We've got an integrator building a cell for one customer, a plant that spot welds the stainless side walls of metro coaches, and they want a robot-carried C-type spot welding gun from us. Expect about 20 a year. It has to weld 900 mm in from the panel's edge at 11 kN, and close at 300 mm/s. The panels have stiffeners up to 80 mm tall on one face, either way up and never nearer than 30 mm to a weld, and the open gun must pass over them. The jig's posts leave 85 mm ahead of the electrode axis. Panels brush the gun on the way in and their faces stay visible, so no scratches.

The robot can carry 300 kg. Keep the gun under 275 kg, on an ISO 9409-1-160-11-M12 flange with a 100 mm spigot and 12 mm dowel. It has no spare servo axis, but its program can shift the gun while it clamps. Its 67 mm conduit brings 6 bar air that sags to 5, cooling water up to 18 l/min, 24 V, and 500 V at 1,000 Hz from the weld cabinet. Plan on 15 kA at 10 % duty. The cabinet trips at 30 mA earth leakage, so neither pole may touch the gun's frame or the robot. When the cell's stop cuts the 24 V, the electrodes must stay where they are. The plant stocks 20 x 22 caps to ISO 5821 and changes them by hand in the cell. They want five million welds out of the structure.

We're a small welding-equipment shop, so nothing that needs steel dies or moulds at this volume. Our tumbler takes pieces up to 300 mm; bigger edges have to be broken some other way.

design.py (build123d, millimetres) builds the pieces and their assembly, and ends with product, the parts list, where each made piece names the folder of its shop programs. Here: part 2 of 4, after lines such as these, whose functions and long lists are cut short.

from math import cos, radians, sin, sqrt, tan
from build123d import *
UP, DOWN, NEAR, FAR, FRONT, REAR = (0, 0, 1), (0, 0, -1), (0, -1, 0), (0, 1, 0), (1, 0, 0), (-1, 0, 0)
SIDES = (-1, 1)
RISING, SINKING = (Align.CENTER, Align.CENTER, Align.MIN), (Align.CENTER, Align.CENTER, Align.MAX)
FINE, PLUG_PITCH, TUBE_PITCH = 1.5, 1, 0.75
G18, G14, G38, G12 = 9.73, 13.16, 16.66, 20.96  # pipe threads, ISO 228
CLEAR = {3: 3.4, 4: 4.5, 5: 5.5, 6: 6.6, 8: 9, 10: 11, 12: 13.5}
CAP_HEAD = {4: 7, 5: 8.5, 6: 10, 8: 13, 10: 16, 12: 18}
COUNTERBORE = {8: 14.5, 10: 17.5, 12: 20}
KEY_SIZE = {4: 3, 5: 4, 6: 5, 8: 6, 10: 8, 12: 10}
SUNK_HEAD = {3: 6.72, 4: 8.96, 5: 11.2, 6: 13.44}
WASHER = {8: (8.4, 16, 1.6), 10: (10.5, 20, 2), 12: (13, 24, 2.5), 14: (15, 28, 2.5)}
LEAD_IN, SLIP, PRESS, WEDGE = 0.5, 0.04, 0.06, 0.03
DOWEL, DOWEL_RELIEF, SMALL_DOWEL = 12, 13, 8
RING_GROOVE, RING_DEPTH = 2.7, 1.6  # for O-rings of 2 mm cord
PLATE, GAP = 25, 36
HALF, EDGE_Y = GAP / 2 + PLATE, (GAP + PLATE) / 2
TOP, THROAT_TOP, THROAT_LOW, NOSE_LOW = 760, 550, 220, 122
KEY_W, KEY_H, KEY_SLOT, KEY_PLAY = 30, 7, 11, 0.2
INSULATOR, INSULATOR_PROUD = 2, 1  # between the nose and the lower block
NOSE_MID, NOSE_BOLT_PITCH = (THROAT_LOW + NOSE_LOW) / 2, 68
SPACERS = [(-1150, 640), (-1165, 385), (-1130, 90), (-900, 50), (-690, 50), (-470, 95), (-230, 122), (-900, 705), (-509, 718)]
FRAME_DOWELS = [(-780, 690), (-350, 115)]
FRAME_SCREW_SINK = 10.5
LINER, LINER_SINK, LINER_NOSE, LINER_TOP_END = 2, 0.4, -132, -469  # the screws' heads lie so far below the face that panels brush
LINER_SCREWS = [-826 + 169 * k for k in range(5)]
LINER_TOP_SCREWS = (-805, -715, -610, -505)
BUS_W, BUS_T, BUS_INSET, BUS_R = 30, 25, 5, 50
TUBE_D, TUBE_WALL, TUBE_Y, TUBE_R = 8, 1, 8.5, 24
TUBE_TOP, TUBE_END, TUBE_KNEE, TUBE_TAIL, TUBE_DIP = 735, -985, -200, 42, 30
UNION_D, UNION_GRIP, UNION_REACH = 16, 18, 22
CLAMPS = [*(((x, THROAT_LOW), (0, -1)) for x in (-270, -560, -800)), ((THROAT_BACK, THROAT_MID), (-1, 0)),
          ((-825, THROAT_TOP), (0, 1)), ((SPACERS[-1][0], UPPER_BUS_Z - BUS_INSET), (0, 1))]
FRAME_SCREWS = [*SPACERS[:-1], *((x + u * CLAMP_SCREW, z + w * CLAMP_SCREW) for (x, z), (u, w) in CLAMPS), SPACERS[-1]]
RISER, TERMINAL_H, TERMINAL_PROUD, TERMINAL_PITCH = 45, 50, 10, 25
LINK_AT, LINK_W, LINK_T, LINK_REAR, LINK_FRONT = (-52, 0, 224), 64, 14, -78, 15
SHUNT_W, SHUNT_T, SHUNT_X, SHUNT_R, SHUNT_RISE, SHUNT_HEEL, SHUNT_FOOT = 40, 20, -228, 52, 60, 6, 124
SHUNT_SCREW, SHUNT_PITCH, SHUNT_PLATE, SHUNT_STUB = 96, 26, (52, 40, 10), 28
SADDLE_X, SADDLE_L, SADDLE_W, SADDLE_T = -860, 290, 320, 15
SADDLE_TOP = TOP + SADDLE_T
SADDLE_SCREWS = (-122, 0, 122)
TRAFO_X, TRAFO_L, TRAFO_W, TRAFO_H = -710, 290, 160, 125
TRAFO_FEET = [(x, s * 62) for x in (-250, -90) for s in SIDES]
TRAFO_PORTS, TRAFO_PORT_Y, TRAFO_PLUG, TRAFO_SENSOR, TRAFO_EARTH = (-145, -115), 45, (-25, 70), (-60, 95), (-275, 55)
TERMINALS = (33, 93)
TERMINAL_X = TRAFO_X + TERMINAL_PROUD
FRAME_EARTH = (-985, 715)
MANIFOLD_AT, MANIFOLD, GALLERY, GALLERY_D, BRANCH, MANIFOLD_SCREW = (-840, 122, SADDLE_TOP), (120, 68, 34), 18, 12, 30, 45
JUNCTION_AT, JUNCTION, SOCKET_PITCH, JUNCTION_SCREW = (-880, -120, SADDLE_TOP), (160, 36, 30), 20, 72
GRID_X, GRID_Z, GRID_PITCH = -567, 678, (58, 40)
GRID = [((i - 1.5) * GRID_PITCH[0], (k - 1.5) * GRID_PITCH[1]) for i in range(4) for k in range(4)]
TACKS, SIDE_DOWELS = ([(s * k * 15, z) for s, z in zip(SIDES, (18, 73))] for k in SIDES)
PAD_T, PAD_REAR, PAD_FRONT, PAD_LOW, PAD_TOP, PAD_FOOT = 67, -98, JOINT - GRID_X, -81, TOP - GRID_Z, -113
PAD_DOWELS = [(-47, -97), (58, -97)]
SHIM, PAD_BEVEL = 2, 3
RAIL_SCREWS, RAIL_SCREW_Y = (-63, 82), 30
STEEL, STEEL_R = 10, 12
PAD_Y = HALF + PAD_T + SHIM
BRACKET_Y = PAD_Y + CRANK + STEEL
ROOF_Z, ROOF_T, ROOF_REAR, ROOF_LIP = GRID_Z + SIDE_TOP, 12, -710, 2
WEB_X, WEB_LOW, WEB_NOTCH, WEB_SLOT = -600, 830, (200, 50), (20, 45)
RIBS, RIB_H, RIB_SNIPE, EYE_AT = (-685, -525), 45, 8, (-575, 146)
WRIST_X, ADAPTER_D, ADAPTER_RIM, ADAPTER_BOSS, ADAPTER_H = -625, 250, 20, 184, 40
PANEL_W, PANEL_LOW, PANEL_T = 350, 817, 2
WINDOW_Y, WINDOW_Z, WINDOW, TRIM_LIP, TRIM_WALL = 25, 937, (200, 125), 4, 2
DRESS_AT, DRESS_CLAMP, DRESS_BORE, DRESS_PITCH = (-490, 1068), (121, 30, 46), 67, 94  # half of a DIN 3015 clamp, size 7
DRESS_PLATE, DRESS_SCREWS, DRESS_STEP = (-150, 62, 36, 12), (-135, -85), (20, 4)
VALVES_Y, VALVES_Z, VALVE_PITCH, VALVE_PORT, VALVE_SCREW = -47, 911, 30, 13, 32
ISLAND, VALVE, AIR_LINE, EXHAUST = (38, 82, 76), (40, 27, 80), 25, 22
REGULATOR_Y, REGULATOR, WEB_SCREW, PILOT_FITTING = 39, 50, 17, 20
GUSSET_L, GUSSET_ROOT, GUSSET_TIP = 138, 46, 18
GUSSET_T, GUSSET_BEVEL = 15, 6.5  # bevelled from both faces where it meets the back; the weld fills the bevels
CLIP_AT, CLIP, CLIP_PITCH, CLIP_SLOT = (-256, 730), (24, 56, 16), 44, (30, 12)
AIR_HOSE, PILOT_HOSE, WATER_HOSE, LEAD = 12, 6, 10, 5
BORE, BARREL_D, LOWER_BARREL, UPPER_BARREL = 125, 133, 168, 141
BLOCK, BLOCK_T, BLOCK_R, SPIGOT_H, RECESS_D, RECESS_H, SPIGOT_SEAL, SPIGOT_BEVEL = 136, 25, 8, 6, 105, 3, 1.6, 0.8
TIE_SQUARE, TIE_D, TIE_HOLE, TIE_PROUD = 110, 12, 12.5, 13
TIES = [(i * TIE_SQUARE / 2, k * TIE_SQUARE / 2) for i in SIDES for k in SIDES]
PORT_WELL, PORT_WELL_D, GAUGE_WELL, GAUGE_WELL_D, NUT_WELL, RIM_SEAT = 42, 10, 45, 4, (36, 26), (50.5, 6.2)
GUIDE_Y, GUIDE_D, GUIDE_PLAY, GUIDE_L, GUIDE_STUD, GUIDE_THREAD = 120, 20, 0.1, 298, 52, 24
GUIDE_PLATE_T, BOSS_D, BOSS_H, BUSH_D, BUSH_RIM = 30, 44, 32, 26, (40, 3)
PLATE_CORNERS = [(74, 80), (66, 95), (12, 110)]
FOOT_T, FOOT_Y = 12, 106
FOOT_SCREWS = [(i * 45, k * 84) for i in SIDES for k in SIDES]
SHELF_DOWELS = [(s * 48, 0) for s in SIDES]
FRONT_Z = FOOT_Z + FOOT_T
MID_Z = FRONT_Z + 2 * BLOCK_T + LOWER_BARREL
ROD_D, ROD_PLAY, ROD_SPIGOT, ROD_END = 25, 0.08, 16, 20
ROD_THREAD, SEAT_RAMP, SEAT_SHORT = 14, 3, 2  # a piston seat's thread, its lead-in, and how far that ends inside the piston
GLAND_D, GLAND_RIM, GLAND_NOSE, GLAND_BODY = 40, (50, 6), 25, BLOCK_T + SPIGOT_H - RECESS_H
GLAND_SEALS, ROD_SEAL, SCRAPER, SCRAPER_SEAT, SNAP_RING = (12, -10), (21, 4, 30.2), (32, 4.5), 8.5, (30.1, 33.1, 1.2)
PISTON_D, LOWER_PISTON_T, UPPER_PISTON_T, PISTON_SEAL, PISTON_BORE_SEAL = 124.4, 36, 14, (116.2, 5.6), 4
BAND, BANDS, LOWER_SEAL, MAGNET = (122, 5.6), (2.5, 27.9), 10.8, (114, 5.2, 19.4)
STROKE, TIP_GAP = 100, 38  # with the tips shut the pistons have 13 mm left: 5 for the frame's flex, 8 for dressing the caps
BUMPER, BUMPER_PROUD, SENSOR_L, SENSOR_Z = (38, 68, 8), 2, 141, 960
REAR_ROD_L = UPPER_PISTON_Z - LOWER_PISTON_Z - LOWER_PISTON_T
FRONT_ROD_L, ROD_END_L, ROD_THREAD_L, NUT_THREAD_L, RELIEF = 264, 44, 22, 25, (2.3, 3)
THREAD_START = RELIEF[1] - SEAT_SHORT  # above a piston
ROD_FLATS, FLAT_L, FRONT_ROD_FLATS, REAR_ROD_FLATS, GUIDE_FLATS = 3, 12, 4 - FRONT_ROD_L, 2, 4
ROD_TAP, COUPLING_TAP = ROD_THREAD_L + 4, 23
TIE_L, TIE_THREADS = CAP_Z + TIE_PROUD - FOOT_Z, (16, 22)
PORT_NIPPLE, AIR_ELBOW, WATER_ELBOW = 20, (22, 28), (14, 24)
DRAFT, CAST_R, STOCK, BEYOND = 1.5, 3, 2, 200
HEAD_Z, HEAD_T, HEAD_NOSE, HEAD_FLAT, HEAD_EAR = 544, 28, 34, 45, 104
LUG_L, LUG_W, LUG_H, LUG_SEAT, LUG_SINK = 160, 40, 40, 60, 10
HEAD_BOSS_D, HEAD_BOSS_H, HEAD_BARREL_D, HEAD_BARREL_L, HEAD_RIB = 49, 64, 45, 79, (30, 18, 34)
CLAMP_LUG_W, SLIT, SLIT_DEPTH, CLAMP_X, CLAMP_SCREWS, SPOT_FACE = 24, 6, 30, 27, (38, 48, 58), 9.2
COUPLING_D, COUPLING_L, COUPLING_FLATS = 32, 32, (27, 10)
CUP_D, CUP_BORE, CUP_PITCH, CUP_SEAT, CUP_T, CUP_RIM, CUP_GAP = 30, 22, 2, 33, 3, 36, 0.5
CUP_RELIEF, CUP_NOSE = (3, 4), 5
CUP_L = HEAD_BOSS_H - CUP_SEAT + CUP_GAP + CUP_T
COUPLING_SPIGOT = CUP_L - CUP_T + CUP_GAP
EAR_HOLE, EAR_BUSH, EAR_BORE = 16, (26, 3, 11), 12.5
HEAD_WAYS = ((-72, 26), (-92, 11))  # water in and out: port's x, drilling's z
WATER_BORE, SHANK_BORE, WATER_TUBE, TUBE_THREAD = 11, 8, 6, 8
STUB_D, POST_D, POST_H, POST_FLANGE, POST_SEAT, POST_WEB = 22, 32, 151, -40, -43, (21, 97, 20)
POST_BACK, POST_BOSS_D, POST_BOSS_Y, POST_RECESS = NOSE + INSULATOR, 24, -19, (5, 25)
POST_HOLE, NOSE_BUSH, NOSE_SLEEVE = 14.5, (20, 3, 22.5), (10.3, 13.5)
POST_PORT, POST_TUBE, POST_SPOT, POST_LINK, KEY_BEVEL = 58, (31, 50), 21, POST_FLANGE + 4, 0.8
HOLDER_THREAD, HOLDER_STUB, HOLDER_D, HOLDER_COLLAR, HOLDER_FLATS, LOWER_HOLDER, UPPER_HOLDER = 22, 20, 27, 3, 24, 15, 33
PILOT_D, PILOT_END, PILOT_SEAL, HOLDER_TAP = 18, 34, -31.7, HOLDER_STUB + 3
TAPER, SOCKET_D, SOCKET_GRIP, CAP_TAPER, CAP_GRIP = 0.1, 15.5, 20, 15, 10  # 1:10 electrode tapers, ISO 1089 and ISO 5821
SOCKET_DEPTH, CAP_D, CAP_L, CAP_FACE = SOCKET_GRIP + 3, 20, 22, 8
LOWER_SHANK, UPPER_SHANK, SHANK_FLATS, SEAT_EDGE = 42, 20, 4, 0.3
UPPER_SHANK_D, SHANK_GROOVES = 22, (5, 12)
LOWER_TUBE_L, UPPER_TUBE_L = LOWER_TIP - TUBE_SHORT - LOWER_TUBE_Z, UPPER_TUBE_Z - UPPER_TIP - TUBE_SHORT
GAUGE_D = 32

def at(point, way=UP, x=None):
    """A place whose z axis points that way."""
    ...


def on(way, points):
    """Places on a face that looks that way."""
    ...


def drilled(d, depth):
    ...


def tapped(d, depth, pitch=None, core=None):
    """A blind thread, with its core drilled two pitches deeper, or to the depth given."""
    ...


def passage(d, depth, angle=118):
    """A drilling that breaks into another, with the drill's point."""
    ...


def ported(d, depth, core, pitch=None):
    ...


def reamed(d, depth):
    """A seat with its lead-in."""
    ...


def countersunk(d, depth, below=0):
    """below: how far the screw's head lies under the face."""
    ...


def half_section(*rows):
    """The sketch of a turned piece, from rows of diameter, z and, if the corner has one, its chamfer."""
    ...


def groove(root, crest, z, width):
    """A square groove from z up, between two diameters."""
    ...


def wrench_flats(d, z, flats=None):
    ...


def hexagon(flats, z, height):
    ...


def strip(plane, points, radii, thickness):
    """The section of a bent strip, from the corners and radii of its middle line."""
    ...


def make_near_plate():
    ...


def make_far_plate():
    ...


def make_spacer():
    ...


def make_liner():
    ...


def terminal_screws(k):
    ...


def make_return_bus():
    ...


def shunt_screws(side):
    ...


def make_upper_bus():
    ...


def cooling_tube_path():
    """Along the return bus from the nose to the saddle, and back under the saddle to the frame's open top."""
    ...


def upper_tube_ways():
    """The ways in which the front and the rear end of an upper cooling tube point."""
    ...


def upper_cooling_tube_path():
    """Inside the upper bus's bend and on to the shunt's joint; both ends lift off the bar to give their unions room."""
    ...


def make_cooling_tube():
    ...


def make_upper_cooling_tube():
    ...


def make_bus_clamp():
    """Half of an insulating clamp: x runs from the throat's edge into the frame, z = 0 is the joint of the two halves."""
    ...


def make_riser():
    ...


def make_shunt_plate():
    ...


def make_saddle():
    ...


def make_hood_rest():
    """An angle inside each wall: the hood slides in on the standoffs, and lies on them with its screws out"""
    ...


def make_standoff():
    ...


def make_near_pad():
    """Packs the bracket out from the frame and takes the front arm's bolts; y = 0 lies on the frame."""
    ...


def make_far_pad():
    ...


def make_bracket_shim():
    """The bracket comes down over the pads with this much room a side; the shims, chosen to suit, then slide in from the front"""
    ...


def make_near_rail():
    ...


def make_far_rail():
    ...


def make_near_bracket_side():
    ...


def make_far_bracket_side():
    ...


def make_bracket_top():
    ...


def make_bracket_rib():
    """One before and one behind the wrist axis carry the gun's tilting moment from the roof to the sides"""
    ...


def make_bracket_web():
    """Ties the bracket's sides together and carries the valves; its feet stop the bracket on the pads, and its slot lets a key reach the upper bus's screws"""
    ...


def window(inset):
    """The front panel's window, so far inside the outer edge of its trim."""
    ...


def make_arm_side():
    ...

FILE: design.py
def make_mount_gusset():
    """Its root takes the cylinder's moment at every weld, and is welded right through."""
    with BuildPart() as gusset:
        with BuildSketch(Plane.XZ):
            Polygon((0, 0), (0, -GUSSET_ROOT), (GUSSET_L, -GUSSET_TIP), (GUSSET_L, 0), align=None)
        extrude(amount=GUSSET_T)
        with BuildSketch() as plan:
            Rectangle(GUSSET_L, GUSSET_T, align=(Align.MIN, Align.MAX))
            chamfer(plan.vertices().group_by(Axis.X)[0], GUSSET_BEVEL)
        extrude(amount=-GUSSET_ROOT, mode=Mode.INTERSECT)
    return gusset.part


def make_hose_clip():
    width, length, height = CLIP
    with BuildPart() as clip:
        with BuildSketch():
            RectangleRounded(width, length, 2)
        extrude(amount=height)
        Box(width, *CLIP_SLOT, align=RISING, mode=Mode.SUBTRACT)
        with Locations((0, 0, height)), GridLocations(0, CLIP_PITCH, 1, 2):
            drilled(CLEAR[5], height)
    return clip.part


# ---------------------------------------------------------------- cylinder
def guide_outline():
    with BuildSketch() as outline:
        half = [*PLATE_CORNERS, *[(-x, y) for x, y in reversed(PLATE_CORNERS)]]
        Polygon(*half, *[(-x, -y) for x, y in half], align=None)
    return outline.sketch


def make_guide_plate():
    with BuildPart() as plate:
        with BuildSketch() as outline:
            add(guide_outline())
            with GridLocations(0, 2 * GUIDE_Y, 1, 2):
                Circle(BOSS_D / 2)
            fillet(outline.vertices().filter_by(lambda v: 0 < abs(v.X) < BOSS_D / 2 - 0.1), 8.5)
        extrude(amount=GUIDE_PLATE_T)
        with GridLocations(0, 2 * GUIDE_Y, 1, 2):
            Cylinder(BOSS_D / 2, BOSS_H, align=SINKING)
        with on(DOWN, [(0, s * GUIDE_Y, -BOSS_H) for s in SIDES]):
            reamed(BUSH_D, BOSS_H + GUIDE_PLATE_T)
        with on(UP, [(0, 0, GUIDE_PLATE_T)]):
            reamed(GLAND_D, GUIDE_PLATE_T)
        with on(DOWN, [(x, y, 0) for x, y in FOOT_SCREWS]):
            drilled(CLEAR[12], GUIDE_PLATE_T)
        with on(DOWN, [(x, y, 0) for x, y in SHELF_DOWELS]):
            reamed(DOWEL, 17)
    return plate.part


def make_guide_bush():
    (rim, lip), length = BUSH_RIM, BOSS_H + GUIDE_PLATE_T
    with BuildPart() as bush:
        revolve(half_section((GUIDE_D, -lip, 0.5), (rim, -lip, 0.5), (rim, 0), (BUSH_D + PRESS, 0), (BUSH_D + PRESS, length, 0.8), (GUIDE_D, length, 0.8)), Axis.Z)
    return bush.part


def make_cylinder_flange():
    with BuildPart() as flange:
        with BuildSketch():
            add(guide_outline())
            Rectangle(2 * FOOT_Y, 2 * FOOT_Y, mode=Mode.INTERSECT)
        extrude(amount=FOOT_T)
        with on(UP, [(0, 0, FOOT_T)]):
            reamed(GLAND_D, FOOT_T)
        for d, points in ((TIE_D, TIES), (CLEAR[12], FOOT_SCREWS)):
            with on(UP, [(x, y, FOOT_T) for x, y in points]):
                drilled(d, FOOT_T)
    return flange.part


def cylinder_block(centre, *plugged):
    """An end of a barrel, spigot up, air port toward -x. centre: "gland", "nose" or "well". plugged: the sides that have a spare port."""
    spigot, top = BORE - 0.1, BLOCK_T + SPIGOT_H
    with BuildPart() as block:
        with BuildSketch():
            RectangleRounded(BLOCK, BLOCK, BLOCK_R)
        extrude(amount=BLOCK_T)
        revolve(half_section((0, BLOCK_T), (spigot, BLOCK_T), (spigot, top, SPIGOT_BEVEL), (RECESS_D, top), (RECESS_D, top - RECESS_H), (0, top - RECESS_H)), Axis.Z)
        groove(BORE - 2 * RING_DEPTH, BORE, BLOCK_T + SPIGOT_SEAL, RING_GROOVE)
        with on(UP, [(x, y, BLOCK_T) for x, y in TIES]):
            drilled(TIE_HOLE, BLOCK_T)
        with on(REAR, [(-BLOCK / 2, 0, BLOCK_T / 2)]):
            ported(G38, 12, (BLOCK + PORT_WELL_D) / 2 - PORT_WELL)
        with on(UP, [(-PORT_WELL, 0, top)]):
            drilled(PORT_WELL_D, top - BLOCK_T / 2)
        for u, v, _ in plugged:
            with on((u, v, 0), [(u * BLOCK / 2, v * BLOCK / 2, BLOCK_T / 2)]):
                ported(8, 11, BLOCK / 2 - GAUGE_WELL + 2, PLUG_PITCH)
            with on(UP, [(u * GAUGE_WELL, v * GAUGE_WELL, top)]):
                drilled(GAUGE_WELL_D, top - BLOCK_T / 2)
        if centre == "well":
            with on(UP, [(0, 0, top)]):
                drilled(*NUT_WELL)
                drilled(BUMPER[1], BUMPER[2] - BUMPER_PROUD)
        elif centre == "nose":
            with on(DOWN, [(0, 0, 0)]):
                reamed(GLAND_D, top)
        else:
            with on(DOWN, [(0, 0, 0)]):
                drilled(*RIM_SEAT)
            with on(DOWN, [(0, 0, RIM_SEAT[1])]):
                reamed(GLAND_D, top)
    return block.part


def make_front_block():
    return cylinder_block("gland", FRONT, NEAR)


def make_lower_mid_block():
    return cylinder_block("nose", FRONT, FAR)


def make_upper_mid_block():
    return cylinder_block("gland", FRONT)


def make_cylinder_cap():
    return cylinder_block("well", FRONT, FAR)


def barrel(length):
    with BuildPart() as tube:
        revolve(half_section((BORE, 0, 1), (BARREL_D, 0, 0.5), (BARREL_D, length, 0.5), (BORE, length, 1)), Axis.Z)
    return tube.part


def make_lower_barrel():
    return barrel(LOWER_BARREL)


def make_upper_barrel():
    return barrel(UPPER_BARREL)


def make_tie_rod():
    with BuildPart() as rod:
        revolve(half_section((0, 0), (TIE_D, 0, 1.2), (TIE_D, TIE_L, 1.2), (0, TIE_L)), Axis.Z)
    return rod.part


def make_gland():
    """Rod bearing and pilot, at the front and between the stages; z = 0 is the underside of its rim."""
    d, (rim, lip), seat = GLAND_D - SLIP, GLAND_RIM, SCRAPER_SEAT - GLAND_NOSE
    with BuildPart() as gland:
        revolve(half_section((SCRAPER[0], -GLAND_NOSE, 0.5), (d, -GLAND_NOSE, 1), (d, 0), (rim, 0, 0.5), (rim, lip, 0.5), (d, lip), (d, GLAND_BODY, 1),
                             (ROD_D, GLAND_BODY, 1), (ROD_D, seat, 0.5), (SCRAPER[0], seat)), Axis.Z)
        for z in GLAND_SEALS:
            groove(GLAND_D - 2 * RING_DEPTH, GLAND_D, z, RING_GROOVE)
        groove(ROD_SEAL[2], ROD_D - 1, *ROD_SEAL[:2])
        groove(SNAP_RING[1], ROD_D, seat - SCRAPER[1] - 1.3, 1.3)  # for an SB 32 snap ring, which has no lugs
    return gland.part


def piston(thickness, seal, grooves=()):
    with BuildPart() as disc:
        revolve(half_section((ROD_SPIGOT, 0, 0.5), (PISTON_D, 0, 1), (PISTON_D, thickness, 1), (ROD_SPIGOT, thickness, 0.5)), Axis.Z)
        for root, width, z in ((*PISTON_SEAL, seal), *grooves):
            groove(root, BORE, z, width)
        groove(ROD_SPIGOT + 2 * RING_DEPTH, ROD_SPIGOT - 1, PISTON_BORE_SEAL, RING_GROOVE)
    return disc.part


def make_lower_piston():
    return piston(LOWER_PISTON_T, LOWER_SEAL, (MAGNET, *((*BAND, z) for z in BANDS)))


def make_upper_piston():
    return piston(UPPER_PISTON_T, (UPPER_PISTON_T - PISTON_SEAL[1]) / 2)


def piston_seat(z, thickness, thread):
    """The rows of a rod's upper end: shoulder, piston seat, lead-in, relief and M14 x 1.5 thread.
    The piston's O-ring passes clear over the thread, and rides up the lead-in, 18 degrees to ISO 3601-2."""
    seat, neck, top = ROD_SPIGOT - SLIP, ROD_THREAD - RELIEF[0], z + thickness
    return [(ROD_D - ROD_PLAY, z, 1), (seat, z), (seat, top - SEAT_SHORT - SEAT_RAMP), (ROD_THREAD, top - SEAT_SHORT), (neck, top - SEAT_SHORT),
            (neck, top + THREAD_START), (ROD_THREAD, top + THREAD_START), (ROD_THREAD, top + thread, 1), (0, top + thread)]


def make_front_rod():
    """z = 0 is the shoulder under the lower piston."""
    end, neck = -FRONT_ROD_L - ROD_END_L, ROD_END - RELIEF[0]
    with BuildPart() as rod:
        revolve(half_section((0, end), (ROD_END, end, 1), (ROD_END, -FRONT_ROD_L - RELIEF[1]), (neck, -FRONT_ROD_L - RELIEF[1]), (neck, -FRONT_ROD_L),
                             (ROD_D - ROD_PLAY, -FRONT_ROD_L, 1), *piston_seat(0, LOWER_PISTON_T, ROD_THREAD_L)), Axis.Z)
        wrench_flats(ROD_D, FRONT_ROD_FLATS)
    return rod.part


def make_rear_rod():
    with BuildPart() as rod:
        revolve(half_section((0, 0), (ROD_D - ROD_PLAY, 0, 0.5), *piston_seat(REAR_ROD_L, UPPER_PISTON_T, NUT_THREAD_L)), Axis.Z)
        with on(DOWN, [(0, 0, 0)]):
            tapped(ROD_THREAD, ROD_TAP, FINE)
        wrench_flats(ROD_D, REAR_ROD_FLATS)
    return rod.part


def make_guide_rod():
    """Its stud floats in the ear bushes, so that the rod finds its guide before the nut is tightened, to 25 N m: 46 MPa under the two washers."""
    d = GUIDE_D - GUIDE_PLAY
    with BuildPart() as rod:
        revolve(half_section((0, -GUIDE_STUD), (12, -GUIDE_STUD, 1.2), (12, 0), (d, 0, 0.5), (d, GUIDE_L, 1.5), (0, GUIDE_L)), Axis.Z)
        wrench_flats(GUIDE_D, GUIDE_FLATS)
    return rod.part


def collar_bush(bore, d, rim, lip, length):
    with BuildPart() as bush:
        revolve(half_section((bore, -length, 0.3), (d, -length, 0.5), (d, 0), (rim, 0), (rim, lip, 0.5), (bore, lip, 0.5)), Axis.Z)
    return bush.part


def make_ear_bush():
    return collar_bush(EAR_BORE, EAR_HOLE - SLIP, *EAR_BUSH)


def stub_rows(d, low, high):
    """The rows of a thread that bottoms in its hole: plain nose, thread and relief."""
    neck = d - CUP_RELIEF[0]
    return [(0, low), (neck, low, 0.3), (neck, low + CUP_NOSE - CUP_RELIEF[0] / 2), (d, low + CUP_NOSE), (d, high - CUP_RELIEF[1]), (neck, high - CUP_RELIEF[1]), (neck, high)]


def make_coupling():
    """Screws into the cup until its end bears on the cup's floor; its shoulder stays clear."""
    with BuildPart() as coupling:
        revolve(half_section(*stub_rows(CUP_BORE, -COUPLING_L - COUPLING_SPIGOT, -COUPLING_L), (COUPLING_D, -COUPLING_L, 0.5), (COUPLING_D, 0, 1), (0, 0)), Axis.Z)
        tapped(ROD_END, COUPLING_TAP, FINE)
        wrench_flats(COUPLING_D, -COUPLING_FLATS[1] - FLAT_L, COUPLING_FLATS[0])
    return coupling.part


def make_insulating_cup():
    """Bottoms in the crosshead, whose slit clamp locks it. The floor takes the weld force in compression, 41 MPa; the threads take the return pull,
    12 MPa at 6 bar; the rim only keeps spatter off."""
    with BuildPart() as cup:
        revolve(half_section(*stub_rows(CUP_D, 0, CUP_L - CUP_T), (CUP_RIM, CUP_L - CUP_T), (CUP_RIM, CUP_L, 0.5), (0, CUP_L)), Axis.Z)
        with Locations((0, 0, CUP_L)):
            tapped(CUP_BORE, CUP_L - CUP_T - 2 * CUP_PITCH, CUP_PITCH)
    return cup.part


# ---------------------------------------------------------------- crosshead, lower block, electrodes
def crosshead_casting():
    """Parted at z = 0, the underside of the yoke."""
    ear, boss = 15, HEAD_BOSS_D / 2
    with BuildPart() as casting:
        with BuildSketch():
            with Locations((-LUG_L, 0)):
                RectangleRounded(LUG_L + 10, LUG_W, 5, align=(Align.MIN, Align.CENTER))
        extrude(amount=LUG_H, taper=DRAFT)
        fillet(casting.edges().group_by(Axis.Z)[-1], 2)
        with BuildSketch() as hub:
            Circle(boss)
            RectangleRounded(HEAD_NOSE + STOCK + 2, CLAMP_LUG_W, 3, align=(Align.MIN, Align.CENTER))
            fillet(hub.vertices().filter_by(lambda v: abs(v.distance_to((0, 0, 0)) - boss) < 0.01 and v.X > 0), 4)
        extrude(amount=HEAD_BOSS_H + STOCK, taper=DRAFT)
        fillet(casting.edges(Select.NEW).filter_by(lambda e: e.center().Z > 1), CAST_R + 0.5)
        with BuildSketch() as plan:
            tip, nose = GUIDE_Y + ear + 1, HEAD_NOSE + STOCK + 1
            Polygon((-ear, -tip), (ear, -tip), (nose, -HEAD_FLAT), (nose, HEAD_FLAT), (ear, tip), (-ear, tip), (-33, 0), align=None)
            fillet(plan.vertices().filter_by(lambda v: abs(v.Y) > 1), ear)
            fillet(plan.vertices().filter_by(lambda v: abs(v.Y) < 0.01), 100)
        yoke = extrude(amount=HEAD_T, taper=DRAFT, mode=Mode.PRIVATE)
        add(yoke.fillet(CAST_R + 1, yoke.edges().group_by(Axis.Z)[-1]))
        fillet(casting.edges(Select.NEW).filter_by(lambda e: e.center().Z > 1), CAST_R)
        Cone(HEAD_BARREL_D / 2 - 2, HEAD_BARREL_D / 2, HEAD_BARREL_L + STOCK, align=SINKING)
        fillet(casting.edges().filter_by(GeomType.CIRCLE).filter_by(lambda e: abs(e.radius - HEAD_BARREL_D / 2) < 0.01 and abs(e.center().Z) < 0.01), CAST_R)
        with BuildSketch():
            RectangleRounded(*HEAD_RIB[:2], 6, align=(Align.MAX, Align.CENTER))
        rib = extrude(amount=HEAD_RIB[2], dir=DOWN, taper=DRAFT, mode=Mode.PRIVATE)
        add(rib.fillet(CAST_R + 1, rib.edges().group_by(Axis.Z)[0]))
        fillet(casting.edges(Select.NEW), 2)
    return casting.part


def holder_socket(water_depth):
    """Thread, seat of the holder's O-ring, and water bore."""
    core = HOLDER_TAP + 2 * FINE
    tapped(HOLDER_THREAD, HOLDER_TAP, FINE)
    with Locations((0, 0, -core)):
        reamed(PILOT_D, PILOT_END + 2 - core)
    passage(PILOT_D - 0.3, PILOT_END + 2.6, 140)
    passage(WATER_BORE, water_depth, 140)


def machined(x=(-BEYOND, BEYOND), y=(-BEYOND, BEYOND), z=(-BEYOND, BEYOND)):
    """Takes off all of a casting that lies in these ranges."""
    with Locations((x[0], y[0], z[0])):
        Box(x[1] - x[0], y[1] - y[0], z[1] - z[0], align=Align.MIN, mode=Mode.SUBTRACT)


def make_crosshead():
    with BuildPart() as head:
        add(crosshead_casting())
        machined(z=(HEAD_BOSS_H, BEYOND))
        machined(z=(-BEYOND, -HEAD_BARREL_L))
        machined(x=(HEAD_NOSE, BEYOND))
        machined(x=(-BEYOND, LUG_SEAT - LUG_L), z=(LUG_H - STOCK, BEYOND))
        for ear in ((-BEYOND, -HEAD_EAR), (HEAD_EAR, BEYOND)):
            machined(y=ear, z=(HEAD_T - STOCK, BEYOND))
            machined(y=ear, z=(-BEYOND, STOCK))
        with on(UP, [(0, s * GUIDE_Y, HEAD_T - STOCK) for s in SIDES]):
            reamed(EAR_HOLE, HEAD_T)
        with on(UP, [(0, 0, HEAD_BOSS_H)]):
            tapped(CUP_D, HEAD_BOSS_H - CUP_SEAT - 2 * CUP_PITCH, CUP_PITCH)
        machined(x=(0, BEYOND), y=(-SLIT / 2, SLIT / 2), z=(HEAD_BOSS_H - SLIT_DEPTH, BEYOND))
        with on(NEAR, [clamp_screw_seat(z) for z in CLAMP_SCREWS]):
            countersunk(4, CLAMP_LUG_W / 2)
            drilled(4, CLAMP_LUG_W)
        with on(FAR, [clamp_screw_seat(z) for z in CLAMP_SCREWS]):
            drilled(SPOT_FACE, CLAMP_LUG_W / 2)
        with on(DOWN, [(SHUNT_X + x, 0, 0) for x in shunt_screws(1)]):
            drilled(CLEAR[8], LUG_H)
            drilled(COUNTERBORE[8], LUG_SINK)
        with on(DOWN, [(0, 0, -HEAD_BARREL_L)]):
            holder_socket(HEAD_BARREL_L + HEAD_WAYS[1][1])
            drilled(WATER_TUBE, HEAD_BARREL_L + HEAD_WAYS[0][1])
        for x, z in HEAD_WAYS:
            with on(FRONT, [(HEAD_NOSE, 0, z)]):
                ported(10, 11, HEAD_NOSE - x - 2, PLUG_PITCH)
            with on(FAR, [(x, LUG_W / 2, z)]):
                ported(G14, 11, LUG_W / 2 - 2)
    return head.part


def clamp_screw_seat(z):
    return CLAMP_X, round(z * sin(radians(DRAFT)) - CLAMP_LUG_W / 2, 1), z


def lower_block_casting():
    """Parted at y = 0; z = 0 is the underside of the flange."""
    top, low, high = POST_H + STOCK, *POST_WEB[:2]
    rear, height, (deep, radius) = POST_BACK - KEY_H - CAST_R, LINK_AT[2] - NOSE_LOW + CAST_R, POST_RECESS
    with BuildPart() as casting:
        revolve(half_section((0, -1), (STUB_D, 0), (STUB_D + 2, 10), (POST_D, 17), (POST_D, POST_H - 8), (POST_D - 4, top), (0, top + 1)), Axis.Z)
        with BuildSketch(Plane.XZ) as flange:
            with Locations((rear, 0)):
                RectangleRounded(POST_FLANGE - rear, height, CAST_R, align=Align.MIN)
            with Locations((POST_FLANGE - deep + radius, NOSE_MID - NOSE_LOW)):
                Circle(radius, mode=Mode.SUBTRACT)
            fillet(flange.vertices(Select.LAST).group_by(Axis.X)[-1], 2 * CAST_R)
        extrude(amount=HALF, both=True, taper=DRAFT)
        with BuildSketch(Plane.XZ):
            with Locations((POST_FLANGE - 10, low)):
                Rectangle(10 - POST_FLANGE, high - low, align=Align.MIN)
        extrude(amount=POST_WEB[2] / 2, both=True, taper=DRAFT)
        fillet(casting.edges(Select.NEW), CAST_R)
        with BuildSketch(Plane.XZ):
            with Locations((0, POST_PORT)):
                Circle(POST_BOSS_D / 2)
        extrude(amount=-POST_BOSS_Y, taper=DRAFT)
    return casting.part


def nose_bolts():
    return [(s * EDGE_Y, NOSE_MID + k * NOSE_BOLT_PITCH / 2) for s in SIDES for k in SIDES]


def make_lower_block():
    key, link, middle = (KEY_W - KEY_PLAY) / 2, LINK_AT[2] - NOSE_LOW, NOSE_MID - NOSE_LOW
    with BuildPart() as block:
        add(lower_block_casting())
        machined(z=(POST_H, BEYOND))
        machined(x=(-BEYOND, POST_LINK), z=(link, BEYOND))
        machined(x=(-BEYOND, POST_BACK - KEY_H))
        machined(x=(-BEYOND, POST_BACK), z=(-BEYOND, middle - key))
        machined(x=(-BEYOND, POST_BACK), z=(middle + key, BEYOND))
        chamfer(block.faces().sort_by(Axis.X)[0].edges().filter_by(Axis.Y), KEY_BEVEL)
        with on(REAR, [(POST_BACK, y, z - NOSE_LOW) for y, z in nose_bolts()]):
            drilled(POST_HOLE, POST_FLANGE - POST_BACK)
        with on(REAR, [(POST_SEAT, y, z - NOSE_LOW) for y, z in nose_bolts()]):
            drilled(POST_SPOT, 10)
        with on(UP, [(LINK_AT[0], 0, link)]):
            tapped(12, 24)
        with on(UP, [(0, 0, POST_H)]):
            holder_socket(POST_H - POST_TUBE[1])
            tapped(WATER_TUBE, POST_H - POST_TUBE[1] + TUBE_THREAD + 3, TUBE_PITCH, core=POST_H - POST_TUBE[0])
        with on(DOWN, [(0, 0, -1)]):
            ported(G14, 12, POST_TUBE[0] + 1)
        with on(NEAR, [(0, POST_BOSS_Y, POST_PORT)]):
            ported(G14, 11, -POST_BOSS_Y - 2)
    return block.part


def make_nose_insulator():
    """Keeps the live lower block and its key off the frame; z = 0 lies on the block, x runs up the nose"""
    height, width = THROAT_LOW - NOSE_LOW + 2 * INSULATOR_PROUD, 2 * (HALF + INSULATOR_PROUD)
    with BuildPart() as plate:
        with BuildSketch():
            RectangleRounded(height, width, 2)
        extrude(amount=INSULATOR)
        Box(KEY_W + 2 * INSULATOR, width, KEY_H + INSULATOR + KEY_PLAY, align=RISING)
        Box(KEY_W, width, KEY_H + KEY_PLAY, align=RISING, mode=Mode.SUBTRACT)
        with Locations((0, 0, INSULATOR)), GridLocations(NOSE_BOLT_PITCH, 2 * EDGE_Y, 2, 2):
            drilled(POST_HOLE, INSULATOR)
    return plate.part


def make_nose_bush():
    """Insulates a nose bolt, which is tightened to 20 N m; the block floats on the four until the tips are in line"""
    return collar_bush(*NOSE_SLEEVE, *NOSE_BUSH)


def holder(length):
    """Screws into its block until its collar, at z = 0, takes force and current; an O-ring keeps the water from the thread."""
    pilot, neck, depth = PILOT_D - SLIP, HOLDER_THREAD - RELIEF[0], SOCKET_DEPTH
    with BuildPart() as body:
        revolve(half_section((WATER_BORE, -PILOT_END), (pilot, -PILOT_END, 0.8), (pilot, -HOLDER_STUB), (HOLDER_THREAD, -HOLDER_STUB, 1), (HOLDER_THREAD, -RELIEF[1]),
                             (neck, -RELIEF[1]), (neck, 0), (HOLDER_D, 0, 0.5), (HOLDER_D, length, 2), (SOCKET_D, length, SEAT_EDGE),
                             (SOCKET_D - TAPER * depth, length - depth), (WATER_BORE, length - depth)), Axis.Z)
        groove(PILOT_D - 2 * RING_DEPTH, PILOT_D, PILOT_SEAL, RING_GROOVE)
        with Locations((0, 0, HOLDER_COLLAR)), PolarLocations(HOLDER_FLATS / 2, 6, start_angle=30):
            Box(HOLDER_D, HOLDER_D, length, align=(Align.MIN, Align.CENTER, Align.MIN), mode=Mode.SUBTRACT)
    return body.part


def make_lower_holder():
    return holder(LOWER_HOLDER)


def make_upper_holder():
    return holder(UPPER_HOLDER)


def shank(length, d, grooves=()):
    """z = 0 lies at the holder's mouth, z = length at the cap's. The tapers seal and hold: pushed on by hand, each stands 0.3 short, and the first squeeze
    closes it on its shoulder. So no force wedges them further (hoop stress 170 MPa), and the shoulders take the rest (95 MPa at 6 bar)."""
    foot, tip = SOCKET_D + WEDGE, CAP_TAPER + WEDGE
    with BuildPart() as body:
        revolve(half_section((SHANK_BORE, -SOCKET_GRIP), (foot - TAPER * SOCKET_GRIP, -SOCKET_GRIP, 0.5), (foot, 0), (d, 0, SEAT_EDGE), (d, length, SEAT_EDGE),
                             (tip, length), (tip - TAPER * CAP_GRIP, length + CAP_GRIP, 0.5), (SHANK_BORE, length + CAP_GRIP)), Axis.Z)
        for z in grooves:
            groove(d - 4, d + 1, z, 3)
        wrench_flats(d, SHANK_FLATS)  # held here while a cap is twisted off
    return body.part


def make_lower_shank():
    return shank(LOWER_SHANK, CAP_D)


def make_upper_shank():
    return shank(UPPER_SHANK, UPPER_SHANK_D, SHANK_GROOVES)


def water_tube(length):
    """Screws into its block and leads the water into the cap; the slanted end cannot shut against it."""
    bore, end = WATER_TUBE - 2 * TUBE_WALL, length + WATER_TUBE
    with BuildPart() as tube:
        revolve(half_section((bore, 0), (WATER_TUBE, 0, 0.4), (WATER_TUBE, end), (bore, end)), Axis.Z)
        split(bisect_by=Plane(origin=(0, 0, length), z_dir=(-1, 0, 1)), keep=Keep.BOTTOM)
    return tube.part


def make_lower_water_tube():
    return water_tube(LOWER_TUBE_L)


def make_upper_water_tube():
    return water_tube(UPPER_TUBE_L)


# ---------------------------------------------------------------- standard parts
def socket(flats, top, depth):
    add(hexagon(flats, top - depth, depth), mode=Mode.SUBTRACT)


def cap_screw(d, length):
    with BuildPart() as screw:
        revolve(half_section((0, -length), (d, -length, 0.5), (d, 0), (CAP_HEAD[d], 0), (CAP_HEAD[d], d, d / 10), (0, d)), Axis.Z)
        socket(KEY_SIZE[d], d, 0.55 * d)
    return screw.part


def button_screw(d, length):
    head, height, key = {5: (9.5, 2.75, 3), 6: (10.5, 3.3, 4), 8: (14, 4.4, 5)}[d]
    with BuildPart() as screw:
        revolve(half_section((0, -length), (d, -length, 0.5), (d, 0), (head, 0), (head, 0.15 * height), (0.8 * head, 0.65 * height), (0.45 * head, height), (0, height)), Axis.Z)
        socket(key, height, 0.7 * height)
    return screw.part


def sunk_screw(d, length):
    with BuildPart() as screw:
        revolve(half_section((0, -length), (d, -length, 0.5), (d, (d - SUNK_HEAD[d]) / 2), (SUNK_HEAD[d], 0), (0, 0)), Axis.Z)
        socket(0.64 * d, 0, 0.4 * d)
    return screw.part


def hex_bolt(d, length, flats, head):
    with BuildPart() as bolt:
        revolve(half_section((0, -length), (d, -length, 0.5), (d, 0), (0, 0)), Axis.Z)
        add(hexagon(flats, 0, head))
    return bolt.part


def taper_plug(d, length):
    with BuildPart() as screw:
        revolve(half_section((0, -length), (d, -length, 0.6), (d, 0), (0, 0)), Axis.Z)
        socket(d / 2, 0, 0.39 * d)
    return screw.part


def nut(d, flats, height):
    with BuildPart() as body:
        revolve(half_section((d, 0), (1.16 * flats, 0, 0.08 * flats), (1.16 * flats, height, 0.08 * flats), (d, height)), Axis.Z)
        add(hexagon(flats, 0, height), mode=Mode.INTERSECT)
    return body.part


def insert_nut(d, flats, hexagon_height, height):
    with BuildPart() as body:
        add(nut(d, flats, hexagon_height))
        revolve(half_section((d, hexagon_height - 1), (0.94 * flats, hexagon_height - 1), (0.94 * flats, hexagon_height), (0.8 * flats, height), (d, height)), Axis.Z)
    return body.part


def ring(bore, outside, height):
    with BuildPart() as body:
        revolve(half_section((bore, 0), (outside, 0), (outside, height), (bore, height)), Axis.Z)
    return body.part


def dowel(length, d=DOWEL):
    with BuildPart() as pin:
        revolve(half_section((0, 0), (d, 0, d / 10), (d, length, d / 10), (0, length)), Axis.Z)
    return pin.part


def o_ring(bore, cord):
    with BuildPart() as seal:
        Torus((bore + cord) / 2, cord / 2)
    return seal.part


def split_ring(bore, outside, height, gap):
    with BuildPart() as body:
        add(ring(bore, outside, height))
        Box(outside, gap, height, align=(Align.MIN, Align.CENTER, Align.MIN), mode=Mode.SUBTRACT)
    return body.part


def make_cap():
    """ISO 5821, 20 x 22."""
    depth = CAP_GRIP + 1.5
    with BuildPart() as cap:
        revolve(half_section((CAP_TAPER, 0, SEAT_EDGE), (CAP_D, 0), (CAP_D, CAP_L), (0, CAP_L), (0, depth + 2), (CAP_TAPER - TAPER * depth, depth)), Axis.Z)
        fillet(cap.edges().sort_by(Axis.Z)[-1], (CAP_D - CAP_FACE) / 2)
    return cap.part


def make_shunt_foot():
    """A press-welded end of the shunt; the loose foils rise from its stub, and their loop rolls as the crosshead moves."""
    z = SHUNT_T / 2
    with BuildPart() as foot:
        extrude(strip(Plane.XZ, [(SHUNT_FOOT, z), (SHUNT_R, z), (SHUNT_R, SHUNT_STUB)], [SHUNT_HEEL + z], SHUNT_T), SHUNT_W / 2, both=True)
        with on(DOWN, [(x, 0, 0) for x in shunt_screws(1)]):
            drilled(CLEAR[8], SHUNT_T)
    return foot.part


def make_transformer():
    """The origin lies under the middle of the terminal face."""
    with BuildPart() as case:
        Box(TRAFO_L, TRAFO_W, TRAFO_H, align=(Align.MAX, Align.CENTER, Align.MIN))
        chamfer(case.edges().filter_by(Axis.X), 5)
        with Locations(*[(0, 0, z) for z in TERMINALS]):
            Box(40, TERMINAL_H, TERMINAL_H, mode=Mode.SUBTRACT)
        with on(DOWN, [(x, y, 0) for x, y in TRAFO_FEET]):
            drilled(10, 20)
        with on(UP, [(x, TRAFO_PORT_Y, TRAFO_H) for x in TRAFO_PORTS]):
            drilled(G14, 12)
        for (x, z), d in ((TRAFO_SENSOR, 12), (TRAFO_EARTH, 6)):
            with on(NEAR, [(x, -TRAFO_W / 2, z)]):
                drilled(d, 14)
        with on(REAR, [(-TRAFO_L, *TRAFO_PLUG)]):
            Box(70, 70, 6, align=RISING)
            Cylinder(29, 48, align=RISING)
        with on(REAR, [(-TRAFO_L - 48, *TRAFO_PLUG)]):
            drilled(50, 30)
        with on(REAR, [(-TRAFO_L - 18, *TRAFO_PLUG)]), PolarLocations(13, 3):
            Cylinder(4, 24, align=RISING)  # two primary pins and earth
    return case.part


def make_terminal():
    with BuildPart() as pad:
        Box(TERMINAL_H, TERMINAL_H, TERMINAL_PROUD + 20, align=SINKING)
        with GridLocations(TERMINAL_PITCH, 0, 2, 1):
            drilled(10, 24)
    return pad.part


def fitting_foot(thread, flats, height, stub=8):
    """A taper pipe thread that stands in its port, and the hexagon above it."""
    with Locations((0, 0, 1.5)):
        Cylinder(thread / 2, stub + 1.5, align=SINKING)
    add(hexagon(flats, 1.5, height - 1.5))


def elbow(thread, flats, body, hose, height, reach):
    """A swivel push-in elbow; its mouth points along x."""
    with BuildPart() as fitting:
        fitting_foot(thread, flats, 6)
        with Locations((0, 0, 6)):
            Cylinder(body / 2 - 1, height - 6, align=RISING)
        with Locations((0, 0, height)):
            Box(body - 1, body - 1, body - 1)
        with on(REAR, [(reach, 0, height)]):
            Cylinder(body / 2, reach - body / 2 + 1, align=RISING)
        with on(FRONT, [(reach, 0, height)]):
            drilled(hose, reach - body / 2)
            drilled(hose - 3, reach + 1)
        with on(DOWN, [(0, 0, -8)]):
            drilled(hose - 2.5, height + 8 + hose / 2 - 1)
    return fitting.part


def make_air_elbow():
    """Air goes in freely and comes out past the needle, which sets the ram's speed."""
    with BuildPart() as fitting:
        add(elbow(G38, 19, 19, AIR_HOSE, *AIR_ELBOW))
        add(hexagon(12, AIR_ELBOW[0] + 9, 3))
        with Locations((0, 0, AIR_ELBOW[0] + 12)):
            Cylinder(4.5, 6, align=RISING)
    return fitting.part


def make_pilot_tee():
    """An elbow with a small outlet opposite its mouth."""
    height, reach = AIR_ELBOW
    with BuildPart() as fitting:
        add(elbow(G38, 19, 19, AIR_HOSE, height, reach))
        with on(FRONT, [(-reach, 0, height)]):
            Cylinder(6, reach - 9, align=RISING)
        with on(REAR, [(-reach, 0, height)]):
            drilled(PILOT_HOSE, 14)
            drilled(PILOT_HOSE - 2, reach)
    return fitting.part


def straight_fitting(thread, flats, body, hose, height):
    with BuildPart() as fitting:
        fitting_foot(thread, flats, 10)
        with Locations((0, 0, height)):
            Cylinder(body / 2, height - 10, align=SINKING)
            drilled(hose, height - 8)
            drilled(hose - 2.5, height + 8)
    return fitting.part


def make_port_nipple():
    with BuildPart() as fitting:
        fitting_foot(G38, 20, PORT_NIPPLE, 9)
        with Locations((0, 0, PORT_NIPPLE)):
            drilled(G38, 11)
            drilled(11, PORT_NIPPLE + 9)
    return fitting.part


def make_double_nipple():
    length = REGULATOR_Y - REGULATOR / 2 - VALVES_Y - ISLAND[1] / 2
    with BuildPart() as fitting:
        with Locations((0, 0, length + 8)):
            Cylinder(G38 / 2, length + 16, align=SINKING)
        add(hexagon(19, 6, length - 12))
        Hole(5)
    return fitting.part

def make_air_inlet():
    """A bulkhead: G1/2 coupling outside, push-in socket inside."""
    with BuildPart() as fitting:
        revolve(half_section((0, -32), (18, -32), (18, -12), (G12, -12), (G12, 5), (18, 5), (18, 20), (20, 22), (20, 28), (17, 36), (0, 36)), Axis.Z)
        add(hexagon(27, 0, 10))
        with on(DOWN, [(0, 0, -32)]):
            drilled(AIR_HOSE, 16)
            drilled(10, 68)
    return fitting.part


def make_water_main():
    with BuildPart() as fitting:
        fitting_foot(G12, 24, 12, 11)
        revolve(half_section((0, 12), (18, 12), (18, 24), (20, 26), (20, 34), (17, 44), (0, 44)), Axis.Z)
        Hole(6)
    return fitting.part


def make_flow_switch():
    """In line, G1/2 male to G1/2 female, with its lead on +x."""
    with BuildPart() as switch:
        fitting_foot(G12, 24, 10, 11)
        with Locations((0, 0, 10)):
            Box(28, 28, 44, align=RISING)
        with on(FRONT, [(14, 0, 26)]):
            Cylinder(6, 8, align=RISING)
        with Locations((0, 0, 54)):
            drilled(G12, 14)
            drilled(12, 66)
    return switch.part


def make_union():
    """Pushes onto the copper tube and takes the hose, with no tool; its plastic body insulates."""
    with BuildPart() as union:
        revolve(half_section((TUBE_D, -UNION_GRIP), (UNION_D, -UNION_GRIP, 1), (UNION_D, UNION_REACH, 1), (WATER_HOSE, UNION_REACH), (WATER_HOSE, 2), (6, 2), (6, 0), (TUBE_D, 0)), Axis.Z)
    return union.part


def make_silencer():
    with BuildPart() as silencer:
        fitting_foot(G14, 17, 7)
        with Locations((0, 0, 7)):
            Cone(7.5, 5, 24, align=RISING)
        with on(DOWN, [(0, 0, -8)]):
            drilled(7, 34)
    return silencer.part


def make_valve_manifold():
    depth, width, height = ISLAND
    with BuildPart() as island:
        Box(*ISLAND, align=(Align.MIN, Align.CENTER, Align.CENTER))
        with on(FAR, [(AIR_LINE, width / 2, 0)]):
            drilled(G38, 12)
            drilled(10, width - 10)
        with on(NEAR, [(AIR_LINE, -width / 2, s * EXHAUST) for s in SIDES]):
            drilled(G14, 11)
            drilled(8, width - 10)
        with on(FRONT, [(depth, s * VALVE_PITCH / 2, k * VALVE_SCREW) for s in SIDES for k in SIDES]):
            drilled(4, 12)
        with on(REAR, [(0, 0, s * WEB_SCREW) for s in SIDES]):
            drilled(6, 13)
        with on(UP, [(depth / 2, 0, height / 2)]):
            drilled(G18, 10)  # pilot air
    return island.part


def make_valve():
    depth, width, height = VALVE
    with BuildPart() as valve:
        Box(*VALVE, align=(Align.MIN, Align.CENTER, Align.CENTER))
        with Locations((depth / 2, 0, height / 2)):
            Box(30, 22, 52, align=RISING)  # both coils
            Cylinder(8, 80, align=RISING)  # their plug
        with on(FRONT, [(depth, 0, s * VALVE_PORT) for s in SIDES]):
            drilled(G38, 12)
        with on(FRONT, [(depth, 0, s * VALVE_SCREW) for s in SIDES]):
            drilled(CLEAR[4], depth)
    return valve.part


def make_regulator():
    with BuildPart() as regulator:
        with Locations((AIR_LINE, 0, -REGULATOR / 2)):
            Box(REGULATOR, REGULATOR, 105, align=RISING)
        fillet(regulator.edges().filter_by(Axis.Z), 4)
        for s in SIDES:
            with on((0, s, 0), [(AIR_LINE, s * REGULATOR / 2, 0)]):
                drilled(G38, 12)
        with on(REAR, [(0, 0, s * WEB_SCREW) for s in SIDES]):
            drilled(6, 13)
        with on(UP, [(AIR_LINE, 0, 80)]):
            drilled(12, 12)
    return regulator.part


def junction_sockets():
    return [(k - 2.5) * SOCKET_PITCH for k in range(6)]


def make_junction_box():
    length, width, height = JUNCTION
    with BuildPart() as box:
        Box(*JUNCTION, align=RISING)
        fillet(box.edges().filter_by(Axis.Z), 3)
        with on(REAR, [(-length / 2, 0, height / 2)]):
            Cylinder(11.5, 22, align=RISING)  # M23 socket
        with on(REAR, [(-length / 2 - 22, 0, height / 2)]):
            drilled(18, 14)
        with on(UP, [(x, 0, height) for x in junction_sockets()]):
            drilled(12, 12)
        with on(UP, [(s * JUNCTION_SCREW, 0, height) for s in SIDES]):
            drilled(CLEAR[5], height)
    return box.part


def make_plug():
    with BuildPart() as plug:
        revolve(half_section((0, -8), (12, -8), (12, 0), (15, 0), (15, 10), (13, 11), (13, 26), (8, 38), (0, 38)), Axis.Z)
    return plug.part


def make_window_trim():
    """A rubber channel over the window's edge, to spare the hoses, with z = 0 on the back of the panel"""
    with BuildPart() as trim:
        extrude(window(TRIM_LIP), PANEL_T)
        for z in (-TRIM_WALL, PANEL_T):
            with BuildSketch(Plane.XY.offset(z)):
                add(window(0))
            extrude(amount=TRIM_WALL)
        extrude(window(TRIM_LIP + TRIM_WALL), PANEL_T + TRIM_WALL, both=True, mode=Mode.SUBTRACT)
    return trim.part


def make_earth_lug():
    with BuildPart() as lug:
        with BuildSketch():
            with Locations((5, 0)):
                SlotOverall(24, 13)
            Circle(3.2, mode=Mode.SUBTRACT)
        extrude(amount=2)
        with on(FRONT, [(12, 0, 4.5)]):
            Cylinder(4.5, 16, align=RISING)
    return lug.part


def make_position_sensor():
    """Clips round a tie rod, with x toward the barrel, and follows the lower piston's magnet over the whole stroke"""
    with BuildPart() as sensor:
        with Locations((0.5, 0, 0)):
            Box(21, 20, 24)
        with Locations((7, 12, 0)):
            Box(8, 11, SENSOR_L)
        Hole(TIE_D / 2)
        Box(20, 1.5, 24, align=(Align.MAX, Align.CENTER, Align.CENTER), mode=Mode.SUBTRACT)
    return sensor.part


def make_dress_clamp():
    """One of two halves; z = 0 is their joint."""
    with BuildPart() as half:
        Box(*DRESS_CLAMP, align=RISING)
        chamfer(half.edges().filter_by(Axis.Z), 5)
        Cylinder(DRESS_BORE / 2, DRESS_CLAMP[1], rotation=(90, 0, 0), mode=Mode.SUBTRACT)
        with Locations((0, 0, DRESS_CLAMP[2])), GridLocations(DRESS_PITCH, 0, 2, 1):
            drilled(CLEAR[6], DRESS_CLAMP[2])
    return half.part


def make_force_gauge():
    with BuildPart() as gauge:
        revolve(half_section((0, 0), (GAUGE_D, 0, 1.5), (GAUGE_D, TIP_GAP, 2.5), (0, TIP_GAP)), Axis.Z)
        with on(REAR, [(0, 0, 16)]):
            Cylinder(3, 40, align=RISING)
    return gauge.part


if __name__ == "__main__":
    def both(y):
        """Each side's sign, its y and the way that it faces."""
        return [(s, s * y, (0, s, 0)) for s in SIDES]

    def swivel(angle):
        """The way that a port elbow's mouth points, from straight down toward the far side."""
        return 0, sin(radians(angle)), -cos(radians(angle))

    washer_8, washer_10, washer_12, washer_14 = (ring(*WASHER[d]) for d in (8, 10, 12, 14))
    short_dowel, long_dowel, middle_dowel, side_dowel = dowel(30), dowel(70), dowel(40), dowel(30, SMALL_DOWEL)
    spacer, bus_clamp, cooling_tube, union, terminal = make_spacer(), make_bus_clamp(), make_cooling_tube(), make_union(), make_terminal()
    upper_cooling_tube, hose_clip = make_upper_cooling_tube(), make_hose_clip()
    standoff, arm_side, gusset, guide_bush, gland = make_standoff(), make_arm_side(), make_mount_gusset(), make_guide_bush(), make_gland()
    tie_rod, guide_rod, ear_bush, cap = make_tie_rod(), make_guide_rod(), make_ear_bush(), make_cap()
    shunt_foot, shunt_plate, nose_bush, hood_rest = make_shunt_foot(), make_shunt_plate(), make_nose_bush(), make_hood_rest()
    bracket_rib, bracket_shim, dress_clamp = make_bracket_rib(), make_bracket_shim(), make_dress_clamp()
    valve, silencer, plug, earth_lug, port_nipple, water_main = make_valve(), make_silencer(), make_plug(), make_earth_lug(), make_port_nipple(), make_water_main()
    air_elbow, water_elbow = make_air_elbow(), elbow(G14, 17, 15, WATER_HOSE, *WATER_ELBOW)
    air_fitting, water_fitting = straight_fitting(G38, 20, 19, AIR_HOSE, 24), straight_fitting(G14, 17, 16, WATER_HOSE, 22)
    barrel_seal, piston_seal, gland_seal, rod_seal, spigot_seal = o_ring(121, 2), o_ring(116, 5), o_ring(36, 2), o_ring(24.5, 3), o_ring(15.5, 2)
    holder_seal, wear_band = o_ring(14.5, 2), split_ring(BAND[0], BORE - SLIP, BAND[1] - 0.2, 4)
    tie_nut, guide_nut, hex_10 = nut(12, 18, 10.8), insert_nut(12, 18, 10.8, 14.4), hex_bolt(10, 45, 16, 6.4)
    screw = {size: cap_screw(*size) for size in ((4, 50), (5, 20), (5, 25), (5, 40), (6, 20), (6, 45), (6, 100), (8, 20), (8, 25), (8, 40), (8, 60), (10, 20), (10, 30), (10, 50),
                                                 (10, 65), (10, 90), (10, 100), (12, 35), (12, 40), (12, 45), (12, 60))}
    button_5, button_6, button_8 = button_screw(5, 12), button_screw(6, 12), button_screw(8, 16)
    sunk_4, sunk_6, plug_8, plug_10 = sunk_screw(4, 20), sunk_screw(6, 25), taper_plug(8, 8), taper_plug(10, 8)
    sunk_3, short_sunk_4, sunk_5 = sunk_screw(3, 8), sunk_screw(4, 12), sunk_screw(5, 12)

    tube_tail, *_, tube_top = cooling_tube_path()[0]
    tail_way = (cos(radians(TUBE_DIP)), 0, -sin(radians(TUBE_DIP)))
    upper_tail, *_, upper_top = upper_cooling_tube_path()[0]
    tube_ends = [(tube_tail, tail_way), (tube_top, REAR), *zip((upper_tail, upper_top), upper_tube_ways())]
    terminal_z = [SADDLE_TOP + z for z in TERMINALS]
    bus_low = THROAT_LOW - BUS_INSET - BUS_T
    roof_top, manifold_top, manifold_rear = ROOF_Z + ROOF_T, SADDLE_TOP + MANIFOLD[2], MANIFOLD_AT[0] - MANIFOLD[0] / 2
    galleries, gallery_z = [MANIFOLD_AT[1] + s * GALLERY for s in SIDES], SADDLE_TOP + MANIFOLD[2] / 2
    valves_y, valve_x = [VALVES_Y + s * VALVE_PITCH / 2 for s in SIDES], WEB_X + ISLAND[0]
    air_x, elbow_x = WEB_X + AIR_LINE, -BLOCK / 2 - PORT_NIPPLE
    port_swivels = (-70, 0, 65, 0)
    lower_barrel_z, upper_barrel_z = FRONT_Z + BLOCK_T, MID_Z + BLOCK_T
    barrel_seal_z = SPIGOT_SEAL + RING_GROOVE / 2
    scraper_z = FRONT_Z - GLAND_NOSE + SCRAPER_SEAT - SCRAPER[1]
    dress_y, nose_washer_x = BRACKET_Y + DRESS_PLATE[3] + DRESS_CLAMP[2], POST_SEAT + NOSE_BUSH[1]
    pilot_port = (WEB_X + ISLAND[0] / 2, VALVES_Y, VALVES_Z + ISLAND[2] / 2)
    head_end, post_top = HEAD_Z - HEAD_BARREL_L, NOSE_LOW + POST_H
    ears = [s * GUIDE_Y for s in SIDES]
    ear_washer_z = HEAD_Z + STOCK - EAR_BUSH[1]
    earth_points = [(TRAFO_X + TRAFO_EARTH[0], -TRAFO_W / 2, SADDLE_TOP + TRAFO_EARTH[1]), (FRAME_EARTH[0], -HALF, FRAME_EARTH[1])]
    sensor_socket = (TRAFO_X + TRAFO_SENSOR[0], -TRAFO_W / 2, SADDLE_TOP + TRAFO_SENSOR[1])
    sockets_x, sockets_z = [JUNCTION_AT[0] + x for x in junction_sockets()], SADDLE_TOP + JUNCTION[2]

    assembly = Compound(children=[
        Pos(0, -GAP / 2, 0) * make_near_plate(),  # Near plate-1
        Pos(0, GAP / 2, 0) * make_far_plate(),  # Far plate-1
        *[at((x, -GAP / 2, z), FAR) * spacer for x, z in (*FRAME_DOWELS, *SPACERS)],  # Spacer
        *[at((x, -35, z), FAR) * long_dowel for x, z in FRAME_DOWELS],  # Frame dowel
        *[at((x, HALF - FRAME_SCREW_SINK, z), FAR) * screw[10, 65] for x, z in FRAME_SCREWS],  # Frame screw
        *[at((x, 0, z), way, (u, 0, w)) * bus_clamp for way in (NEAR, FAR) for (x, z), (u, w) in CLAMPS],  # Bus clamp
        Pos() * make_return_bus(),  # Return bus-1
        Pos() * make_upper_bus(),  # Upper bus-1
        *[Pos(0, s * TUBE_Y, 0) * cooling_tube for s in SIDES],  # Cooling tube
        *[Pos(0, s * TUBE_Y, 0) * upper_cooling_tube for s in SIDES],  # Upper cooling tube
        *[at((x, y + s * TUBE_Y, z), way) * union for (x, y, z), way in tube_ends for s in SIDES],  # Tube union
        Pos() * make_liner(),  # Liner-1
        *[at((x, s * EDGE_Y, THROAT_LOW + LINER - LINER_SINK)) * sunk_5 for x in LINER_SCREWS for s in SIDES],  # Liner screw
        *[at((x, s * EDGE_Y, THROAT_TOP - LINER + LINER_SINK), DOWN) * sunk_5 for x in LINER_TOP_SCREWS for s in SIDES],  # Liner screw

        Pos(SADDLE_X, 0, TOP) * make_saddle(),  # Saddle-1
        *[Pos(SADDLE_X + x, s * EDGE_Y, SADDLE_TOP - 8.5) * screw[8, 25] for x in SADDLE_SCREWS for s in SIDES],  # Saddle screw
        Pos(TRAFO_X, 0, SADDLE_TOP) * make_transformer(),  # Transformer-1
        *[at((TERMINAL_X, 0, z), FRONT, UP) * terminal for z in terminal_z],  # Transformer terminal
        *[at((TRAFO_X + x, y, TOP), DOWN) * screw[10, 30] for x, y in TRAFO_FEET],  # Transformer screw
        at((TERMINAL_X, 0, terminal_z[1]), FRONT, UP) * make_riser(),  # Riser-1
        *[at((TERMINAL_X + k * RISER + BUS_T, 0, z), FRONT) * washer_10 for k in (0, 1) for z in terminal_screws(k)],  # Terminal washer
        *[at((TERMINAL_X + BUS_T + WASHER[10][2], 0, z), FRONT) * hex_10 for z in terminal_screws(0)],  # Return bus screw
        *[at((TERMINAL_X + RISER + BUS_T + WASHER[10][2], 0, z), FRONT) * screw[10, 90] for z in terminal_screws(1)],  # Upper bus screw
        *[at(p, NEAR, REAR) * earth_lug for p in earth_points],  # Earth lug
        *[at((x, y - 2, z), NEAR) * button_6 for x, y, z in earth_points],  # Earth screw

        Pos(GRID_X, -HALF, GRID_Z) * make_near_pad(),  # Near pad-1
        Pos(GRID_X, HALF, GRID_Z) * make_far_pad(),  # Far pad-1
        *[at((GRID_X + x, y, GRID_Z + z), way) * middle_dowel for _, y, way in both(HALF - 20) for x, z in PAD_DOWELS],  # Pad dowel
        Pos(GRID_X, -HALF, GRID_Z + PAD_FOOT) * make_near_rail(),  # Near rail-1
        Pos(GRID_X, HALF, GRID_Z + PAD_FOOT) * make_far_rail(),  # Far rail-1
        *[at((GRID_X + x, s * (HALF + RAIL_SCREW_Y), GRID_Z + PAD_FOOT - STEEL + LINER_SINK), DOWN) * sunk_6 for s in SIDES for x in RAIL_SCREWS],  # Rail screw
        Pos(GRID_X, -PAD_Y, GRID_Z) * make_near_bracket_side(),  # Near bracket side-1
        Pos(GRID_X, PAD_Y, GRID_Z) * make_far_bracket_side(),  # Far bracket side-1
        Pos(WRIST_X, 0, ROOF_Z) * make_bracket_top(),  # Bracket top-1
        Pos(WEB_X, 0, WEB_LOW) * make_bracket_web(),  # Bracket web-1
        *[Pos(x, 0, ROOF_Z) * bracket_rib for x in RIBS],  # Bracket rib
        *[Pos(GRID_X, y, GRID_Z) * bracket_shim for y in (SHIM - PAD_Y, PAD_Y)],  # Bracket shim
        *[at((GRID_X + x, y, GRID_Z + z), way) * side_dowel for _, y, way in both(PAD_Y - 18) for x, z in SIDE_DOWELS],  # Bracket dowel
        *[at((GRID_X + x, y, GRID_Z + z), way) * screw[10, 100] for _, y, way in both(PAD_Y + STEEL) for x, z in GRID],  # Bracket bolt
        *[at((GRID_X + x, y, GRID_Z + z), way) * screw[5, 20] for _, y, way in both(PAD_Y + STEEL) for x, z in TACKS],  # Tack screw
